Subject: Shut-off valve for 1 inch tube

Hello,

We supply heating and plumbing fitters. They lose time soldering shut-off valves into finished pipework, often where a torch is not allowed. We want a push-fit ball valve that they push onto the tube by hand, and can take off again without cutting the tube. We expect to sell 100,000 a year.

It must take 1 inch copper-tube-size pipe at both ends: copper to ASTM B88 and PEX to ASTM F876, both 28.58 mm outside. The joints must pass ASSE 1061. We need a clear bore of at least 22 mm on copper and 16 mm on PEX.

The water reaches 80 °C and 12 bar, and installers test at 1.5 times that pressure. Most valves will go into heating and service water. We would also like to sell the valve for drinking water, where the wetted metal must be lead-free.

Space is tight behind panels. Please keep it within 115 mm from end to end of the fitting and 55 mm above the pipe's centre line, with the handle sweeping no more than 105 mm from its pivot. The valve hangs in the pipes without a bracket, so it should weigh no more than 600 g.

A quarter turn should open or shut it, with no more than 60 N at the end of the handle at full pressure. One look in a dim plant room should tell which it is. People will lean on the handle once it has stopped, so it must take 150 N at its end without damage.

Our target is a factory cost of 11 dollars, packed.

Regards,
Purchasing

The designer's answer:

**What the valve has to survive**

1. **Pressure.** I design for 13.8 bar, 15% above the brief, and a proof pressure of 20.7 bar. At proof, the water pushes a tube out with 2.07 MPa × π/4 × 28.58² = 1330 N.
2. **The handle.** 150 N at 94 mm is 14 N·m. I use 15 N·m.

**Getting a ball into a short shell**

3. **Port and ball.** A 25 mm port comes close to the bore of copper tube. The ball is 39 mm. At 25 × √2 = 35.4 mm, the port's edge would reach the seat when shut. At 39 mm, about 3 mm of closed surface remains between the port's edge and the seat's bore.
4. **Two shells.** The body carries one socket, the neck and the stop post. The adapter carries the other socket and screws in with M42 x 1. A centre piece with two adapters would be 104 mm long and still fit, but it adds a thread and a leak path to every valve. This layout measures 101.8 mm.
5. **Forged brass.** The post reaches 37 mm above the axis, so a body turned from round bar needs 75 mm stock, about 2.3 kg for a valve of 0.51 kg. The cost target rules that out. CW617N forges and cuts quickly, but it contains about 2% lead, which would keep the valve out of drinking water. C46500 has at most 0.20%. It forges too, but cuts more slowly.
6. **Walls.** The widest wetted bore is the thread relief, with 2.15 mm of wall around 42.2 mm. Hoop stress at proof is 2.07 × 42.2 / (2 × 2.15) = 20 MPa. Walls of about 2 mm also keep the mass down.

**Sealing a ball that floats**

7. **Seats with a lip.** A plain PTFE ring is stiff, so small errors in length change its squeeze a lot. Each seat here stands on its outer heel, and the ball pushes its lip back 0.2 mm. I estimate 220 N of preload.
8. **Slot direction.** Shut, the ball's slot lies along the flow, so pressure can move the ball onto the downstream seat.
9. **Stem.** It goes in from inside. Its 12 mm collar cannot pass the 10 mm bore, so pressure cannot blow it out. Two O-rings are squeezed (1.2 − 0.95) / 1.2 = 21%. A PTFE ring takes the upward thrust.

**Holding a tube that wants to leave**

10. **Toothed ring.** A wedging collet with a 15° taper would squeeze the tube with about 1330 / tan 15° = 5.0 kN. Teeth slanted at 40° need about 1330 / tan 40° = 1.6 kN, which is kinder to hot PEX. Twenty teeth of 0.25 mm spring steel carry 67 N each.
11. **Rolled nose.** A screwed cap would let the socket be opened, but needs 200,000 more threaded brass pieces a year. For cost, I roll the socket's own 1 mm wall over the cartridge. Tube and O-ring together push on it with 2.07 × π/4 × 33.5² = 1825 N, which pulls that wall with 1825 / (π × 41 × 1) = 14 MPa. The bending in the curled nose governs, and is still to be worked out.
12. **Tube seal.** A 3 mm O-ring sits in the 2.46 mm gap between tube and gland, an 18% squeeze. The protection ring keeps the teeth off it.
13. **Release.** The collar stands 3.2 mm proud of the cartridge. A horseshoe tool pushes it in 1.5 mm, and its nose spreads the teeth onto the protection ring's cone.
14. **Liner.** PEX needs a prop inside, under teeth and seal. The liner's smallest bore is 18.1 mm, too narrow for the copper target, so it pulls out for copper.

**A handle that reads at a glance**

15. **Cranked lever.** It lies along the pipe when open and across it when shut, with a red grip. A flat lever would leave 12 mm between grip and socket; the crank makes it 23.7 mm, enough for fingers. The top is 49.7 mm above the axis.
16. **Stops.** Two lugs on the lever meet a post forged on the body, 90 degrees apart, so no extra stop piece is needed.

**How each piece is made**

- Body and adapter: hot-forged C46500, turned; the body's neck is bored on the mill. This asks for 3° of draft, rounded corners and a nose thin enough to roll.
- Ball: C46500 hollow bar, turned, slotted, polished and chromed. The slot runs right through for the cutter.
- Stem: half-hard C46500 bar, turned, threaded and milled.
- Seats and thrust ring: turned from sintered PTFE tube.
- Lever: 3 mm S235 strip from a progressive die, chromed. One thickness throughout.
- Grip: TPE moulded over the lever.
- Grab ring: 301 spring strip from a progressive die. The bend radius is four thicknesses.
- Collar, cartridge and protection ring: moulded acetal. Liner: moulded PPSU. None has an undercut.
- Bought: EPDM O-rings, PTFE thrust washer, 3/8-24 nut and a narrow spring washer, which is a special.

**Order of assembly**

1. Press one seat into the body and one into the adapter.
2. Put the thrust ring and O-rings on the stem; pass it through the chamber and up the neck.
3. Slide the ball onto the tang in the shut position, then turn it open.
4. Screw the adapter home with anaerobic sealant.
5. Load each socket: liner, O-ring, protection ring, grab ring, collar and cartridge.
6. Roll each nose.
7. Fit the thrust washer, gripped lever, spring washer and nut.

**Check against the brief**

- Volume, 100,000 a year: the forgings, dies and moulds suit it.
- Tube, 28.58 mm: met; PEX may measure up to 28.71 mm, and the socket bore is 28.8 mm.
- Push-in by hand, release and ASSE 1061: to be tested, on hard copper and PEX, and again after hot service. The teeth stand only 0.34 mm a side inside the tube and the collar travels only 1.5 mm. The teeth keep their spring force only if the rolled nose leaves no more than about 0.1 mm of slack.
- Bore: met; 25 mm on copper with the liners out, 18.1 mm on PEX.
- 12 bar and 18 bar test: hoop stress is low, 20 MPa in a brass that yields at about 170 MPa. The nose's bending is open, and sealing is to be tested.
- 80 °C: to be tested. PEX to ASTM F876 is itself rated for only 6.9 bar at 82 °C, so full pressure is for copper. On PEX the 12 bar is **missed**, hot or cold: the valve's rating and fitting instructions must limit such lines to the tube's own ratings, 6.9 bar hot and 11 bar at 23 °C. The buyer must still be asked whether that will do.
- Lead-free metal: met. Body, adapter, ball and stem are C46500, with at most 0.20% lead; US law allows 0.25% on average over the wetted surfaces. Before it is sold for drinking water, the whole valve, with its rubber, plastics and sealant, is still to be tested for that use.
- Length: met, 101.8 mm. Height: met, 49.7 mm. Handle sweep: met, 94 mm.
- Mass: met, 510 g.
- Quarter turn and clear reading: met.
- 60 N to operate: to be tested. I estimate 3.5 N·m, or 37 N at the end.
- 150 N against the stops: **missed** by the sum. At 15 N·m the post meets a lug 10.1 mm from the axis with 1.5 kN, 2.6 mm out from the lug's 5.4 x 3 mm root. That bends it to about 260 MPa, and S235 yields at 235 MPa. The lugs must grow or take stronger steel. The same force bends the post to about 200 MPa where it leaves the neck, above its brass's 170 MPa, so the post needs more section too. Lever eye and stem flats work close to yield. After these changes, all are to be tested.
- Cost: not costed; it must be priced against the 11 dollars before release. Forged shells, rolled noses, a stamped lever and moulded rings serve it. Forging the shells solid works against it, since the bores become chips. So does the lead-free brass, which cuts more slowly.

Two points need care in production. The liner's ribs stand only 0.1 mm over the bore on diameter, so their mould must be tuned to about ±0.04 mm. The gates of liner, collar and protection ring must be trimmed flush, and their drawings must say so.

design.py (build123d, millimetres) builds the pieces and their assembly, and ends with product, the parts list, where each made piece names the folder of its shop programs. Its other words: bodies: what moves as one, the first standing still; joins: how the copies of a body hold; joints: a tree, each at 0 in the pose drawn; after: joints that move first; holds_by: the pair that keeps a setting, or hand, or load; flexible: thin and springy; stops: copies that meet at the end of a range; order: each copy with the way it comes from, and how far; show: about six seconds of the product at work; stands: false if it is held, hung or bolted down; mounted: what a wall, door or bench holds; set: formed after fitting; comes_out: pulls right out; bends: pressed aside as the other moves; part_of: the larger machine; in_place: wound, tied or threaded where it sits; yearly: how many are made in a year; spec: the ratings, loads, sizes and flows of such a product; turn: leaves its place by turning.

FILE: design.py
"""Push-fit brass ball valve, 1 inch, 200 psi. The pipe runs along x, the stem along z."""
from math import cos, radians, sin, sqrt, tan

from build123d import *


BASE = (Align.CENTER, Align.CENTER, Align.MIN)
DRAFT = tan(radians(0.6))  # moulded rings
FORGE_DRAFT, FORGE_R = 3, 1
EDGE = 0.2

# Body and adapter: x from the stem's axis, z from the pipe's axis
PORT_D = 25
RIGHT_END, LEFT_END = 49.8, -52  # the collars' faces
JOINT_X = -17
BAND_D, BAND_END, BAND_STEP = 46.5, -8, 1.3
BARREL_D, BARREL_END, CONE_END = 44, 15.5, 21
WAIST_D = 33
NECK_D, NECK_TOP, NECK_FILLET, NECK_FACE_D = 14.5, 33, 2, 17
POST_X, POST_W, POST_TOP, POST_R, POST_EDGE_R, POST_FILLET = -12.8, 5, 37, 1.2, 0.6, 0.5
FLANGE_X, FLANGE_R, FLANGE_DISH = -19.9, 2, 1.8
HEX_AF, HEX_D, HEX_X, HEX_FOOT = 37, 41, -25.2, -26.4
HEX_TURN = 39  # where the hexagon stands when the adapter is tight
THREAD_D, THREAD_PITCH, THREAD_END = 42, 1, -10.5  # M42 x 1; thread and relief end under the band
RELIEF_W, BODY_RELIEF_D, SPIGOT_RELIEF_D = 1.5, 42.2, 40.6
CHAMBER_D, CHAMBER_END, SPIGOT_MOUTH_D = 39.6, 11.5, 36
STEM_BORE, RECESS_D, RECESS_TOP, STEM_LEAD = 10, 12.2, 20, 0.5

# Ball and seats
BALL_D, BALL_L, BALL_EDGE_R, BALL_TOP = 39, 29.4, 0.3, 18.3
SLOT_W, SLOT_FLOOR = 6, 14.5
POCKET_D, SEAT_FRONT, SEAT_BACK = 35, 13.8, 16.2
SEAT_TIGHT = 0.09  # holds a seat until the ball traps it
SEAT_HEEL_D, SEAT_RELIEF, SEAT_CONE = 33, 0.6, 38  # it stands on its heel, and its lip flexes into the relief behind
SEAT_PRELOAD = 0.2  # the ball pushes each lip back so far, with about 220 N

# Stem and what it carries
STEM_D = STEM_BORE - 0.05
STEM_COLLAR_D, STEM_COLLAR_T, THRUST_RING_T, END_PLAY = 12, 1, 0.5, 0.05
STEM_COLLAR_TOP = RECESS_TOP - END_PLAY - THRUST_RING_T
TANG_W, TANG_Z, TANG_TOP = SLOT_W - 0.1, SLOT_FLOOR + 0.2, STEM_COLLAR_TOP - STEM_COLLAR_T
STEM_RING, STEM_RING_Z = (8, 1.2), (24.5, 29)  # O-ring bore and cord
GROOVE_D, GROOVE_W = 8.1, 1.6
STEM_THREAD_D, STEM_PITCH = 9.525, 1.058  # 3/8-24 UNF
STEM_TOP, STEM_CHAMFER = 44, 0.7
FLATS_AF, STEM_THREAD_END = 6, 38.5
THRUST_D, THRUST_T = 14, 1
LOCK_D, LOCK_BORE, LOCK_T, LOCK_SPLIT = 14, 10.2, 2, 0.4
NUT_AF, NUT_H, NUT_SINK, NUT_TURN = 14.1, 5.4, 0.5, -8

# Lever and grip
LEVER_Z = NECK_TOP + THRUST_T
LEVER_T, LEVER_W, LEVER_REACH, EYE_R = 3, 16, 93, 7.5
CRANK_X, CRANK_ANGLE, CRANK_RISE = 13.1, 47, 11.7  # of the strip's middle plane
CRANK_RADII = (3, 6)  # inside the lower and the upper bend
LUG_REACH, LUG_W, LUG_ROOT, LUG_R, LUG_NOOK_R, TIP_R = 13.5, 3.6, 8.5, 1.5, 0.6, 7.5
EYE_D, EYE_AF = STEM_BORE + 0.1, FLATS_AF + 0.15
GRIP_X, GRIP_FOOT, GRIP_WALL, GRIP_R = 21.5, 7.9, 1, 1.9
SWING = 90

# Push-fit socket for 1 inch copper tube size (ASTM B88, F876; ASSE 1061): depths from the collar's face
TUBE_BORE, INSERTION = 28.8, 31.8  # a tube goes in so far to the liner's flange
LINER_D, LINER_WALL, LINER_L = 21.5, 1.2, 26  # inside 1 inch PEX
LINER_NOSE, LINER_TIP_D, LINER_TIP_BORE, LINER_TIP_CHAMFER = 4, 20.1, 18.1, 0.3  # its tapered nose finds the tube's bore
LINER_FLANGE_D, LINER_FLANGE_T = 28.4, 1
LINER_DISH_D, LINER_DISH = 21.7, 0.8  # its dished mouth clears the shut ball when pressure floats it into the seat
RIBS, RIB_R, RIB_D = 6, 0.5, TUBE_BORE + 0.1  # crush ribs hold the flange square on the tube stop
TUBE_STOP = INSERTION + LINER_FLANGE_T
SOCKET_D, SOCKET_BACK, SHOULDER_D, SHOULDER, SHOULDER_FOOT, SOCKET_L = 42, 19.5, 38, 21.5, 21.9, 23.4
NOSE_ROOT, NOSE_R, NOSE_ANGLE = 9.4, 5.5, 60
NOSE_WALL = 1
SOCKET_BORE = SOCKET_D - 2 * NOSE_WALL
GLAND_D, GLAND_FRONT, GLAND_BACK, GLAND_LEAD = 33.5, 16, 20, 0.6
TUBE_RING = (28, 3)  # O-ring bore and cord; the tube squeezes it 18% against the gland
COLLAR_D, GUIDE_D = 31.6, 28.9
COLLAR_L, COLLAR_TIP, COLLAR_TRAVEL = 11, 0.5, 1.5  # its nose rests clear of the teeth, so a pull can set them
BARB_D, BARB_AT, BARB_LAND = 33, 6.7, 0.8
CARTRIDGE_D, CARTRIDGE_FACE = 35.4, 3.2
CARTRIDGE_BORE, CARTRIDGE_BACK_BORE = 31.9, 34.4  # its back face carries the teeth's roots under a pull
RING_D = SOCKET_BORE - 0.3  # the socket's bore centres cartridge, grab ring and protection ring
GRAB_AT, GRAB_T, RIM_BORE = 9.4, 0.25, 36.8  # the rolled nose clamps its rim between the two plastic rings
TEETH, TOOTH_W, TOOTH_TIP_W, TOOTH_SHANK = 20, 4.2, 2, 0.3  # tapered beyond the shank, so that they bend evenly
TOOTH_ROOT_R, TOOTH_BEND_R, TOOTH_ANGLE, TOOTH_L = 18.2, 1, 40, 4.5  # a tube spreads each tip 0.34, with about 10 N
GUARD_BACK_D, GUARD_RIM, GUARD_LAND, GUARD_THROAT = 36.6, 2.5, 1.6, 13.45  # the land reaches to the teeth's bends, so the rim can't tilt

AXIS_Z = BAND_D / 2
RIGHT = Location((RIGHT_END, 0, 0), (0, -90, 0))
LEFT = Location((LEFT_END, 0, 0), (0, 90, 0))

# Half sections as (radius, depth) and (x, radius), each from its mouth inward
SOCKET_STEPS = [
    (SOCKET_BORE / 2, GLAND_FRONT), (GLAND_D / 2 + GLAND_LEAD / 2, GLAND_FRONT), (GLAND_D / 2, GLAND_FRONT + GLAND_LEAD),
    (GLAND_D / 2, GLAND_BACK), (TUBE_BORE / 2 + EDGE, GLAND_BACK), (TUBE_BORE / 2, GLAND_BACK + EDGE), (TUBE_BORE / 2, TUBE_STOP)]
CHAMBER = [(CHAMBER_END, CHAMBER_D / 2), (SEAT_FRONT, POCKET_D / 2), (SEAT_BACK, POCKET_D / 2), (SEAT_BACK, PORT_D / 2)]
SPIGOT_BORE = [(THREAD_END, SPIGOT_MOUTH_D / 2), (-SEAT_FRONT, POCKET_D / 2), (-SEAT_BACK, POCKET_D / 2), (-SEAT_BACK, PORT_D / 2)]
SEAT_LIP = sqrt(BALL_D ** 2 - PORT_D ** 2) / 2 - SEAT_PRELOAD
SEAT_DISH = [(PORT_D / 2, SEAT_LIP), (PORT_D / 2 + (SEAT_LIP - SEAT_FRONT) / tan(radians(SEAT_CONE)), SEAT_FRONT)]
TOOTH_FLANK = [(0, TOOTH_W / 2), (-TOOTH_SHANK, TOOTH_W / 2), (-TOOTH_L, TOOTH_TIP_W / 2)]
CRANK_TOP_X = CRANK_X + CRANK_RISE / tan(radians(CRANK_ANGLE))


def socket_shell(rolled=True):
    """The solid socket of body and adapter. Its nose is straight until it is rolled over the cartridge."""
    r, foot = SOCKET_D / 2, (WAIST_D / 2, SHOULDER_FOOT)
    with BuildPart() as socket:
        with BuildSketch(Plane.XZ) as section:
            Polygon((0, NOSE_ROOT), (r, NOSE_ROOT), (r, SOCKET_BACK), (SHOULDER_D / 2, SHOULDER), foot, (WAIST_D / 2, SOCKET_L), (0, SOCKET_L), align=None)
            fillet(section.vertices().sort_by_distance(foot)[0], FORGE_R)
            if rolled:
                with BuildLine():
                    outer, inner = (CenterArc((r - NOSE_R, NOSE_ROOT), radius, 0, -NOSE_ANGLE) for radius in (NOSE_R, NOSE_R - NOSE_WALL))
                    Line(outer @ 0, inner @ 0)
                    Line(outer @ 1, inner @ 1)
                make_face()
            else:
                with Locations((r, NOSE_ROOT)):
                    Rectangle(NOSE_WALL, NOSE_R - NOSE_WALL / 2, align=Align.MAX)
        revolve(axis=Axis.Z)
    return socket.part


def socket_room():
    """The stepped bore for the rings, the O-ring and the tube."""
    with BuildPart() as room:
        with BuildSketch(Plane.XZ):
            Polygon((0, NOSE_ROOT), (SOCKET_BORE / 2, NOSE_ROOT), *SOCKET_STEPS, (0, TUBE_STOP), align=None)
        revolve(axis=Axis.Z)
    return room.part


def body_outside():
    """The forged outside of the body, from its mouth to the socket."""
    waist_end = RIGHT_END - SOCKET_L
    with BuildPart() as body:
        with BuildSketch() as barrel:
            Polygon((JOINT_X, 0), (waist_end, 0), (waist_end, WAIST_D / 2), (CONE_END, WAIST_D / 2), (BARREL_END, BARREL_D / 2), (JOINT_X, BARREL_D / 2), align=None)
            fillet(barrel.vertices().filter_by_position(Axis.X, 0, CONE_END + EDGE), FORGE_R)
        revolve(axis=Axis.X)
        Cylinder(NECK_D / 2, NECK_TOP, align=BASE)
        fillet(body.edges(Select.NEW).filter_by(GeomType.BSPLINE), NECK_FILLET)
        with BuildSketch() as band:
            Polygon((JOINT_X, 0), (BAND_END + 2 * BAND_STEP, 0), (BAND_END + 2 * BAND_STEP, BAND_D / 2 - 2 * BAND_STEP), (BAND_END, BAND_D / 2), (JOINT_X, BAND_D / 2), align=None)
            fillet(band.vertices().group_by(Axis.Y)[-1].sort_by(Axis.X)[-1], FORGE_R)
        revolve(axis=Axis.X)
        with BuildPart() as post:
            with BuildSketch(Plane.XZ) as side:
                with Locations((POST_X, 0)):
                    Rectangle(-POST_X - STEM_BORE / 2, POST_TOP, align=Align.MIN)
                fillet(side.vertices().group_by(Axis.Y)[-1], POST_R)
            extrude(amount=POST_W / 2, both=True, taper=FORGE_DRAFT)
            fillet([edge for face in post.faces().filter_by(Plane.XZ) for edge in face.edges().sort_by(Axis.Z)[1:]], POST_EDGE_R)
        fillet(body.edges(Select.NEW).filter_by_position(Axis.Z, 0, BAND_D / 2), POST_FILLET)
    return body.part


def make_body(rolled=True):
    relief_end = THREAD_END + RELIEF_W
    with BuildPart() as body:
        add(body_outside())
        add(RIGHT * socket_shell(rolled))
        add(RIGHT * socket_room(), mode=Mode.SUBTRACT)
        with BuildSketch():  # thread, relief, chamber, seat pocket and port
            Polygon((JOINT_X, 0), (RIGHT_END, 0), (RIGHT_END, PORT_D / 2), *CHAMBER[::-1], (relief_end, CHAMBER_D / 2), (relief_end, BODY_RELIEF_D / 2),
                    (THREAD_END, BODY_RELIEF_D / 2), (THREAD_END, THREAD_D / 2), (JOINT_X, THREAD_D / 2), align=None)
        revolve(axis=Axis.X, mode=Mode.SUBTRACT)
        chamfer(body.faces().sort_by(Axis.X)[0].outer_wire().edges(), EDGE)
        with Locations((0, 0, NECK_TOP)):  # the neck's face clears the post for the lever's eye
            Cylinder(NECK_FACE_D / 2, POST_TOP, align=BASE, mode=Mode.SUBTRACT)
        with BuildSketch(Plane.XZ):  # stem bore, with a lead-in for the O-rings and a recess for the stem's collar
            Polygon((0, 0), (RECESS_D / 2, 0), (RECESS_D / 2, RECESS_TOP), (STEM_BORE / 2 + STEM_LEAD * tan(radians(30)), RECESS_TOP),
                    (STEM_BORE / 2, RECESS_TOP + STEM_LEAD), (STEM_BORE / 2, NECK_TOP), (0, NECK_TOP), align=None)
        revolve(axis=Axis.Z, mode=Mode.SUBTRACT)
    return body.part


def adapter_outside():
    """The forged outside of the adapter: flange, hexagon and waist."""
    waist_end = LEFT_END + SOCKET_L
    with BuildPart() as adapter:
        with BuildSketch() as hub:
            Polygon((waist_end, 0), (JOINT_X, 0), (JOINT_X, HEX_D / 2), (HEX_X, HEX_D / 2), (HEX_FOOT, WAIST_D / 2), (waist_end, WAIST_D / 2), align=None)
            fillet(hub.vertices().filter_by_position(Axis.X, HEX_FOOT - EDGE, HEX_X + EDGE), FORGE_R)
        revolve(axis=Axis.X)
        with BuildSketch(Plane.YZ):
            RegularPolygon(HEX_AF / 2, 6, major_radius=False, rotation=30)
        extrude(amount=LEFT_END, mode=Mode.INTERSECT)
        with BuildSketch() as flange:
            Polygon((FLANGE_X - FLANGE_DISH, 0), (JOINT_X, 0), (JOINT_X, BAND_D / 2), (FLANGE_X, BAND_D / 2), (FLANGE_X - FLANGE_DISH, WAIST_D / 2), align=None)
            fillet(flange.vertices().group_by(Axis.Y)[-1].sort_by(Axis.X)[0], FLANGE_R)
        revolve(axis=Axis.X)
    return adapter.part


def make_adapter(rolled=True):
    r, root, relief_end = THREAD_D / 2, SPIGOT_RELIEF_D / 2, JOINT_X + RELIEF_W
    with BuildPart() as adapter:
        add(adapter_outside())
        chamfer(adapter.faces().sort_by(Axis.X)[-1].edges(), EDGE)
        with BuildSketch():  # threaded spigot with its relief
            Polygon((JOINT_X, 0), (THREAD_END, 0), (THREAD_END, root), (THREAD_END - (r - root), r), (relief_end, r), (relief_end, root), (JOINT_X, root), align=None)
        revolve(axis=Axis.X)
        add(LEFT * socket_shell(rolled))
        add(LEFT * socket_room(), mode=Mode.SUBTRACT)
        with BuildSketch():  # seat pocket and port
            Polygon((LEFT_END, 0), (THREAD_END, 0), *SPIGOT_BORE, (LEFT_END, PORT_D / 2), align=None)
        revolve(axis=Axis.X, mode=Mode.SUBTRACT)
    return adapter.part


def make_ball():
    with BuildPart() as ball:
        with BuildSketch() as section:
            Circle(BALL_D / 2)
            with Locations((0, PORT_D / 2)):
                Rectangle(BALL_L, BALL_D, align=(Align.CENTER, Align.MIN), mode=Mode.INTERSECT)
            fillet(section.vertices().group_by(Axis.Y)[1], BALL_EDGE_R)
        revolve(axis=Axis.X)
        split(bisect_by=Plane.XY.offset(BALL_TOP), keep=Keep.BOTTOM)  # room for the stem's collar
        with Locations((0, 0, SLOT_FLOOR)):  # shut, the slot lies along the flow and lets the ball float onto a seat
            Box(SLOT_W, BALL_D, BALL_D, align=BASE, mode=Mode.SUBTRACT)
    return ball.part


def make_seat():
    """A cone spring, drawn free: its lip reaches into the ball by the preload. Its origin is the ball's centre."""
    r = (POCKET_D + SEAT_TIGHT) / 2
    with BuildPart() as seat:
        with BuildSketch(Plane.XZ) as section:
            Polygon(*SEAT_DISH, (r, SEAT_FRONT), (r, SEAT_BACK), (SEAT_HEEL_D / 2, SEAT_BACK), (PORT_D / 2, SEAT_BACK - SEAT_RELIEF), align=None)
            chamfer(section.vertices().sort_by_distance((r, SEAT_BACK))[0], EDGE)
        revolve(axis=Axis.Z)
    return seat.part


def make_stem():
    """Its origin is the ball's centre."""
    with BuildPart() as stem:
        with Locations((0, 0, TANG_Z)):
            Cylinder(STEM_COLLAR_D / 2, STEM_COLLAR_TOP - TANG_Z, align=BASE)
            Cylinder(STEM_D / 2, LEVER_Z + LEVER_T - TANG_Z, align=BASE)
            Cylinder(STEM_THREAD_D / 2, STEM_TOP - TANG_Z, align=BASE)
        chamfer(stem.edges().sort_by(Axis.Z)[-1], STEM_CHAMFER)
        with BuildSketch(Plane.XZ):  # O-ring grooves
            with Locations(*[(GROOVE_D / 2, z) for z in STEM_RING_Z]):
                Rectangle(STEM_D, GROOVE_W, align=(Align.MIN, Align.CENTER))
        revolve(axis=Axis.Z, mode=Mode.SUBTRACT)
        with BuildSketch(Plane.XY.offset(LEVER_Z)):  # flats for the lever
            Circle(STEM_D)
            Rectangle(2 * STEM_D, FLATS_AF, mode=Mode.SUBTRACT)
        extrude(amount=STEM_TOP - LEVER_Z, mode=Mode.SUBTRACT)
        with BuildSketch(Plane.XY.offset(TANG_TOP)):  # tang for the ball
            Circle(STEM_D)
            Rectangle(TANG_W, 2 * STEM_D, mode=Mode.SUBTRACT)
        extrude(amount=TANG_Z - TANG_TOP, mode=Mode.SUBTRACT)
    return stem.part


def make_thrust_ring():
    """Pressure lifts the stem's collar against the body through this ring."""
    with BuildPart() as ring:
        Cylinder(STEM_COLLAR_D / 2, THRUST_RING_T, align=BASE)
        Hole(STEM_BORE / 2)
    return ring.part


def lever_path(start, end):
    """The middle line of the cranked strip, from x = start to x = end; the eye's underside is z = 0."""
    low, high = LEVER_T / 2, LEVER_T / 2 + CRANK_RISE
    with BuildLine(Plane.XZ) as path:
        FilletPolyline((start, low), (CRANK_X, low), (CRANK_TOP_X, high), (end, high), radius=[r + LEVER_T / 2 for r in CRANK_RADII])
    return path.wire()


def lever_outline(reach):
    """The lever from above as (x, y, corner radius): the lug that stops it open, the eye, the lug that stops it shut, the blade."""
    r, edge, side = EYE_R, LEVER_W / 2, POST_W / 2
    return [(-LUG_REACH, side, LUG_R), (-r, side, LUG_NOOK_R), (-r, -r, r), (side, -r, LUG_NOOK_R), (side, -LUG_REACH, LUG_R), (side + LUG_W, -LUG_REACH, LUG_R),
            (LUG_ROOT, -edge, LUG_R), (reach, -edge, TIP_R), (reach, edge, TIP_R), (-r, edge, r), (-LUG_REACH, side + LUG_W, LUG_R)]


def make_lever():
    with BuildPart() as lever:
        with BuildSketch(Plane.YZ.offset(-LUG_REACH)):
            with Locations((0, LEVER_T / 2)):
                Rectangle(3 * LUG_REACH, LEVER_T)
        sweep(path=lever_path(-LUG_REACH, LEVER_REACH))
        with BuildSketch():
            corners = lever_outline(LEVER_REACH)
            with BuildLine():
                FilletPolyline([corner[:2] for corner in corners], radius=[corner[2] for corner in corners], close=True)
            make_face()
        extrude(amount=CRANK_RISE + LEVER_T, mode=Mode.INTERSECT)
        with BuildSketch():  # double-D hole
            Circle(EYE_D / 2)
            Rectangle(EYE_D, EYE_AF, mode=Mode.INTERSECT)
        extrude(amount=LEVER_T, mode=Mode.SUBTRACT)
    return lever.part


def make_grip():
    w, h, tip = LEVER_W + 2 * GRIP_WALL, LEVER_T + 2 * GRIP_WALL, LEVER_REACH - LEVER_W / 2
    with BuildPart() as grip:
        with BuildSketch(Plane.YZ):
            with Locations((0, LEVER_T / 2)):
                RectangleRounded(w, h, GRIP_R)
        sweep(path=lever_path(0, tip))
        with BuildSketch(Plane.YZ.offset(tip)):  # round tip
            with Locations((0, LEVER_T / 2 + CRANK_RISE)):
                RectangleRounded(w, h, GRIP_R)
            split(bisect_by=Plane.YZ, keep=Keep.BOTTOM)
        revolve(axis=Axis((tip, 0, 0), (0, 0, 1)), revolution_arc=180)
        split(bisect_by=Plane.YZ.offset(GRIP_X))
        split(bisect_by=Plane.XY.offset(GRIP_FOOT))
        add(make_lever(), mode=Mode.SUBTRACT)
    return grip.part


def make_collar():
    bore, barb = GUIDE_D / 2, BARB_D / 2
    with BuildPart() as collar:
        with BuildSketch(Plane.XZ) as section:
            Polygon((bore + DRAFT * COLLAR_L, 0), (COLLAR_D / 2 - DRAFT * BARB_AT, 0), (COLLAR_D / 2, BARB_AT), (barb, BARB_AT), (barb, BARB_AT + BARB_LAND),
                    (bore + COLLAR_TIP, COLLAR_L), (bore, COLLAR_L), align=None)
            chamfer(section.vertices().group_by(Axis.Y)[0], EDGE)
        revolve(axis=Axis.Z)
    return collar.part


def make_cartridge():
    bore, front, r = CARTRIDGE_BORE / 2, CARTRIDGE_D / 2, NOSE_R - NOSE_WALL
    shoulder = [(x, NOSE_ROOT - sqrt(r ** 2 - (x - SOCKET_D / 2 + NOSE_R) ** 2)) for x in (front, RING_D / 2)]  # where the rolled nose bears
    with BuildPart() as cartridge:
        with BuildSketch(Plane.XZ) as section:
            with BuildLine():
                Polyline(shoulder[1], (RING_D / 2, GRAB_AT), (CARTRIDGE_BACK_BORE / 2, GRAB_AT), (BARB_D / 2 + EDGE, BARB_AT + BARB_LAND), (BARB_D / 2 + EDGE, BARB_AT),
                         (bore, BARB_AT), (bore + DRAFT * (BARB_AT - CARTRIDGE_FACE), CARTRIDGE_FACE), (front, CARTRIDGE_FACE), shoulder[0])
                RadiusArc(*shoulder, -r)
            make_face()
            fillet(section.vertices().group_by(Axis.Y)[0].sort_by(Axis.X)[-1], 2 * EDGE)
        revolve(axis=Axis.Z)
    return cartridge.part


def make_grab_ring():
    """The face of its rim toward the mouth is z = 0."""
    with BuildPart(mode=Mode.PRIVATE) as tooth:
        with BuildSketch(Plane.XZ):  # root and bend
            with BuildLine():
                bends = [CenterArc((TOOTH_ROOT_R, GRAB_T + TOOTH_BEND_R), r, -90, -TOOTH_ANGLE) for r in (TOOTH_BEND_R, TOOTH_BEND_R + GRAB_T)]
                Line(bends[0] @ 1, bends[1] @ 1)
                Polyline(bends[0] @ 0, (RIM_BORE / 2 + EDGE, GRAB_T), (RIM_BORE / 2 + EDGE, 0), bends[1] @ 0)
            make_face()
        extrude(amount=TOOTH_W / 2, both=True)
        with BuildSketch(Plane(Plane.XZ.from_local_coords(bends[1] @ 1)).rotated((0, TOOTH_ANGLE, 0))):  # blade
            Polygon(*TOOTH_FLANK, *[(x, -y) for x, y in TOOTH_FLANK[::-1]], align=None)
        extrude(amount=GRAB_T)
    with BuildPart() as ring:
        with BuildSketch():
            Circle(RING_D / 2)
            Circle(RIM_BORE / 2, mode=Mode.SUBTRACT)
        extrude(amount=GRAB_T)
        with PolarLocations(0, TEETH):
            add(tooth.part)
    return ring.part

def make_protection_ring():
    """Its land carries the grab ring's rim. Its cone leads the tube in, and backs the spread teeth before they are overbent."""
    front, bore = GRAB_AT + GRAB_T, GUIDE_D / 2
    with BuildPart() as ring:
        with BuildSketch(Plane.XZ) as section:
            Polygon((bore, GUARD_THROAT), (RING_D / 2 - GUARD_LAND, front), (RING_D / 2, front), (RING_D / 2, front + GUARD_RIM),
                    (GUARD_BACK_D / 2 + 2 * EDGE, front + GUARD_RIM), (GUARD_BACK_D / 2, GLAND_FRONT), (bore, GLAND_FRONT), align=None)
            fillet(section.vertices().sort_by_distance((GUARD_BACK_D / 2, front + GUARD_RIM))[0], 2 * EDGE)
        revolve(axis=Axis.Z)
    return ring.part

def make_liner():
    """Props soft tube under the seal."""
    r, bore, tip = LINER_D / 2, LINER_D / 2 - LINER_WALL, TUBE_STOP - LINER_L
    nose, taper = tip + LINER_NOSE, DRAFT * (LINER_L - LINER_NOSE)
    with BuildPart() as liner:
        with BuildSketch(Plane.XZ) as section:
            Polygon((bore - taper, nose), (LINER_TIP_BORE / 2, tip), (LINER_TIP_D / 2, tip), (r - taper, nose), (r, INSERTION),
                    (LINER_FLANGE_D / 2, INSERTION), (LINER_FLANGE_D / 2, TUBE_STOP), (LINER_DISH_D / 2, TUBE_STOP), (bore, TUBE_STOP - LINER_DISH), align=None)
            chamfer(section.vertices().sort_by_distance((r, tip))[0], LINER_TIP_CHAMFER)
            fillet(section.vertices().sort_by_distance((r, INSERTION))[0], EDGE)
        revolve(axis=Axis.Z)
        with BuildSketch(Plane.XY.offset(INSERTION)):
            with PolarLocations(RIB_D / 2 - RIB_R, RIBS, start_angle=180 / RIBS):
                Circle(RIB_R)
        extrude(amount=LINER_FLANGE_T)
    return liner.part


def make_o_ring(bore, cord):
    with BuildPart() as ring:
        Torus((bore + cord) / 2, cord / 2)
    return ring.part


def make_thrust_washer():
    with BuildPart() as washer:
        Cylinder(THRUST_D / 2, THRUST_T, align=BASE)
        Hole(STEM_BORE / 2 + 0.1)
    return washer.part


def make_lock_washer():
    with BuildPart() as washer:
        Cylinder(LOCK_D / 2, LOCK_T, align=BASE)
        Hole(LOCK_BORE / 2)
        with Locations(Location((0, LOCK_D / 2, LOCK_T / 2), (0, 30, 0))):  # the split
            Box(LOCK_SPLIT, LOCK_D / 2, 4 * LOCK_T, mode=Mode.SUBTRACT)
    return washer.part


def make_nut():
    r, flat = STEM_THREAD_D / 2, NUT_AF / 2 - EDGE
    corner = NUT_AF / 2 / cos(radians(30)) + EDGE
    drop = (corner - flat) * tan(radians(30))
    with BuildPart() as nut:
        with BuildSketch(Plane.XZ):
            Polygon((r, NUT_SINK), (r + NUT_SINK, 0), (flat, 0), (corner, drop), (corner, NUT_H - drop), (flat, NUT_H), (r + NUT_SINK, NUT_H), (r, NUT_H - NUT_SINK), align=None)
        revolve(axis=Axis.Z)
        with BuildSketch():
            RegularPolygon(NUT_AF / 2, 6, major_radius=False)
        extrude(amount=NUT_H, mode=Mode.INTERSECT)
    return nut.part


if __name__ == "__main__":
    centre = Pos(0, 0, AXIS_Z)
    ends = [centre * RIGHT, centre * LEFT]
    seat, liner, tube_ring, protection_ring = make_seat(), make_liner(), make_o_ring(*TUBE_RING), make_protection_ring()
    grab_ring, collar, cartridge, stem_ring = make_grab_ring(), make_collar(), make_cartridge(), make_o_ring(*STEM_RING)
    assembly = Compound(children=[
        centre * make_body(),  # Body-1
        centre * Rot(HEX_TURN, 0, 0) * make_adapter(),  # Adapter-1
        centre * make_ball(),  # Ball-1
        *[centre * Rot(0, turn, 0) * seat for turn in (90, -90)],  # Seat
        centre * make_stem(),  # Stem-1
        centre * Pos(0, 0, RECESS_TOP - THRUST_RING_T) * make_thrust_ring(),  # Thrust ring-1
        *[centre * Pos(0, 0, z) * stem_ring for z in STEM_RING_Z],  # Stem O-ring
        centre * Pos(0, 0, NECK_TOP) * make_thrust_washer(),  # Thrust washer-1
        centre * Pos(0, 0, LEVER_Z) * make_lever(),  # Lever-1
        centre * Pos(0, 0, LEVER_Z) * make_grip(),  # Grip-1
        centre * Pos(0, 0, LEVER_Z + LEVER_T) * make_lock_washer(),  # Lock washer-1
        centre * Pos(0, 0, LEVER_Z + LEVER_T + LOCK_T) * Rot(0, 0, NUT_TURN) * make_nut(),  # Nut-1
        *[end * liner for end in ends],  # Liner
        *[end * Pos(0, 0, (GLAND_FRONT + GLAND_BACK) / 2) * tube_ring for end in ends],  # Tube O-ring
        *[end * protection_ring for end in ends],  # Protection ring
        *[end * Pos(0, 0, GRAB_AT) * grab_ring for end in ends],  # Grab ring
        *[end * collar for end in ends],  # Collar
        *[end * cartridge for end in ends],  # Cartridge
    ])

CENTRE, UP = [0, 0, AXIS_Z], [0, 0, 1]
ENDS = [(1, "Body-1", 1, "right"), (2, "Adapter-1", -1, "left")]  # copy number, shell, outward along x, name
CREAM = "#dcc078 plastic"

product = {
    "name": "Push-fit brass ball valve, 1 inch",
    "yearly": 100000,
    "pieces": {
        "Body": {"folder": "body", "material": "brass C46500", "finish": "brass", "set": True,
                 "threads": [{"male": False, "d": THREAD_D, "pitch": THREAD_PITCH, "from": [JOINT_X, 0, 0], "to": [THREAD_END, 0, 0]}]},
        "Adapter": {"folder": "adapter", "material": "brass C46500", "finish": "brass", "set": True,
                    "threads": [{"male": True, "d": THREAD_D, "pitch": THREAD_PITCH, "from": [JOINT_X + RELIEF_W, 0, 0], "to": [THREAD_END, 0, 0]}]},
        "Ball": {"folder": "ball", "material": "brass C46500", "finish": "chrome"},
        "Seat": {"folder": "seat", "material": "PTFE", "finish": "white plastic", "flexible": True},
        "Stem": {"folder": "stem", "material": "brass C46500", "finish": "brass",
                 "threads": [{"male": True, "d": STEM_THREAD_D, "pitch": STEM_PITCH, "from": [0, 0, STEM_THREAD_END], "to": [0, 0, STEM_TOP]}]},
        "Thrust ring": {"folder": "thrust_ring", "material": "PTFE", "finish": "white plastic"},
        "Lever": {"folder": "lever", "material": "mild steel S235", "finish": "chrome"},
        "Grip": {"folder": "grip", "material": "TPE", "finish": "#b01810 plastic"},
        "Liner": {"folder": "liner", "material": "PPSU", "finish": "white plastic"},
        "Protection ring": {"folder": "protection_ring", "material": "acetal (POM)", "finish": "black plastic"},
        "Grab ring": {"folder": "grab_ring", "material": "stainless spring steel 301", "finish": "stainless steel", "flexible": True},
        "Collar": {"folder": "collar", "material": "acetal (POM)", "finish": CREAM},
        "Cartridge": {"folder": "cartridge", "material": "acetal (POM)", "finish": CREAM},
        "Stem O-ring": {"bought": "ORING 8x1.2", "material": "rubber EPDM"},
        "Tube O-ring": {"bought": "ORING 28x3", "material": "rubber EPDM"},
        "Thrust washer": {"bought": "PTFE ring DIN 7603 A 10 x 14 x 1", "material": "PTFE", "finish": "white plastic", "grams": 0.2},
        # A washer maker's special: the stock 3/8 high-collar washer is as narrow, but 3.2 thick
        "Lock washer": {"bought": "narrow spring lock washer 10.2 x 14 x 2", "material": "zinc steel", "finish": "zinc steel", "grams": 1.2},
        "Nut": {"bought": "hexagon jam nut 3/8-24 UNF, ASME B18.2.2", "material": "stainless steel 304", "finish": "stainless steel", "grams": 4.3,
                "threads": [{"male": False, "d": STEM_THREAD_D, "pitch": STEM_PITCH, "from": [0, 0, 0], "to": [0, 0, NUT_H]}]},
    },
    "bodies": {
        "shell": ["Body-1", "Adapter-1"],
        # The ball turns with the stem, but floats along its slot when shut
        "spindle": ["Stem-1", "Ball-1", "Stem O-ring-1", "Stem O-ring-2", "Lever-1", "Grip-1", "Lock washer-1", "Nut-1"],
        **{f"{side} collar": [f"Collar-{n}"] for n, _, _, side in ENDS},
        **{f"{side} liner": [f"Liner-{n}"] for n, _, _, side in ENDS},
    },
    "joins": [
        ["Grip-1", "Lever-1", "overmould"],
        ["Adapter-1", "Body-1", "glue"],  # the thread carries the load; anaerobic sealant locks and seals it
        *[[f"Seat-{n}", shell, "press"] for n, shell, _, _ in ENDS],
        *[[shell, f"Cartridge-{n}", "stake"] for n, shell, _, _ in ENDS],  # the nose is rolled over all round
    ],
    "joints": [
        {"name": "lever", "type": "hinge", "on": "shell", "moves": "spindle", "at": CENTRE, "axis": [0, 0, -1], "range": [0, SWING], "holds_by": ["Seat-1", "Ball-1"]},
        *[{"name": f"{side} release", "type": "slide", "on": "shell", "moves": f"{side} collar", "at": CENTRE, "axis": [-out, 0, 0], "range": [0, COLLAR_TRAVEL]} for _, _, out, side in ENDS],
        # Its ribs keep a liner in; with the collar holding the teeth clear it is pulled out, for copper tube
        *[{"name": f"{side} liner", "type": "slide", "on": "shell", "moves": f"{side} liner", "at": CENTRE, "axis": [out, 0, 0], "range": [0, TUBE_STOP + 1],
           "after": {f"{side} release": COLLAR_TRAVEL}, "comes_out": True, "holds_by": [f"Liner-{n}", shell]} for n, shell, out, side in ENDS],
    ],
    "stops": [
        *[{"joint": "lever", "at": angle, "between": ["Lever-1", "Body-1"]} for angle in (0, SWING)],
        # Pressed home, the collar's nose lays the spread teeth on the protection ring's cone and stops on them
        *[{"joint": f"{side} release", "at": at, "between": [f"Collar-{n}", f"{ring}-{n}"]} for n, _, _, side in ENDS for at, ring in ((0, "Cartridge"), (COLLAR_TRAVEL, "Protection ring"))],
        *[{"joint": f"{side} liner", "at": 0, "between": [f"Liner-{n}", shell]} for n, shell, _, side in ENDS],
    ],
    "bends": [[f"Grab ring-{n}", f"Collar-{n}"] for n, _, _, _ in ENDS],
    "order": [
        {"put": ["Body-1"]},
        {"put": ["Seat-1"], "from": [-1, 0, 0], "travel": 45},
        {"group": "stem", "steps": [{"put": ["Stem-1"]}, *[{"put": [ring], "from": UP, "travel": 28} for ring in ("Thrust ring-1", "Stem O-ring-1", "Stem O-ring-2")]]},
        {"put": ["@stem"], "path": [[0, 0, -(TANG_Z + STEM_TOP) / 2], [-40, 0, 0]]},
        # The ball slides onto the tang shut; then the stem turns open with it, though only the ball's turn is listed
        {"put": ["Ball-1"], "turn": {"at": CENTRE, "axis": [0, 0, -1], "angle": SWING}, "from": [-1, 0, 0], "travel": 45},
        {"group": "adapter", "steps": [{"put": ["Adapter-1"]}, {"put": ["Seat-2"], "from": [1, 0, 0], "travel": 15}]},
        {"put": ["@adapter"], "from": [-1, 0, 0], "travel": 20},  # screwed home against its flange
        *[{"group": f"pack {n}", "steps": [{"put": [f"Protection ring-{n}"]}, *[{"put": [f"{ring}-{n}"], "from": [out, 0, 0], "travel": 15} for ring in ("Grab ring", "Collar", "Cartridge")]]}
          for n, _, out, _ in ENDS],
        # Each nose is rolled shut once its socket is loaded
        *[{"put": [copy], "from": [out, 0, 0], "travel": 35} for n, _, out, _ in ENDS for copy in (f"Liner-{n}", f"Tube O-ring-{n}", f"@pack {n}")],
        {"put": ["Thrust washer-1"], "from": UP, "travel": 20},
        {"group": "handle", "steps": [{"put": ["Lever-1"]}, {"put": ["Grip-1"], "in_place": "poured"}]},  # moulded on
        *[{"put": [copy], "from": UP, "travel": 20} for copy in ("@handle", "Lock washer-1", "Nut-1")],
    ],
    "show": [
        {"move": {"lever": SWING}, "seconds": 2},
        {"move": {"left release": COLLAR_TRAVEL, "right release": COLLAR_TRAVEL}, "seconds": 1},
        {"move": {"left release": 0, "right release": 0}, "seconds": 1},
        {"move": {"lever": 0}, "seconds": 2},
    ],
    "stands": False,
    "mounted": ["Body-1"],  # it hangs on the tubes in its two sockets
    "part_of": "water supply line",
    "spec": {
        "grams": 510,
        "loads": [{"in": "Body-1", "bar": 13.8}, {"in": "Adapter-1", "bar": 13.8}, {"joint": "lever", "newton_metres": 15},
                  *[{"on": f"Grab ring-{n}", "newtons": 1330, "way": [out, 0, 0], "at": [face - out * GRAB_AT, 0, AXIS_Z]}
                    for (n, _, out, _), face in zip(ENDS, (RIGHT_END, LEFT_END))]],  # a tube's thrust at 300 psi
        # The bore is that of the liners; without them it is the full port
        "flows": [{"of": "water", "bar": 13.8, "in": [LEFT_END + TUBE_STOP - 4, 0, AXIS_Z], "out": [RIGHT_END - TUBE_STOP + 4, 0, AXIS_Z],
                   "open": {"lever": 0}, "shut": {"lever": SWING}, "bore": 18}],
    },
}
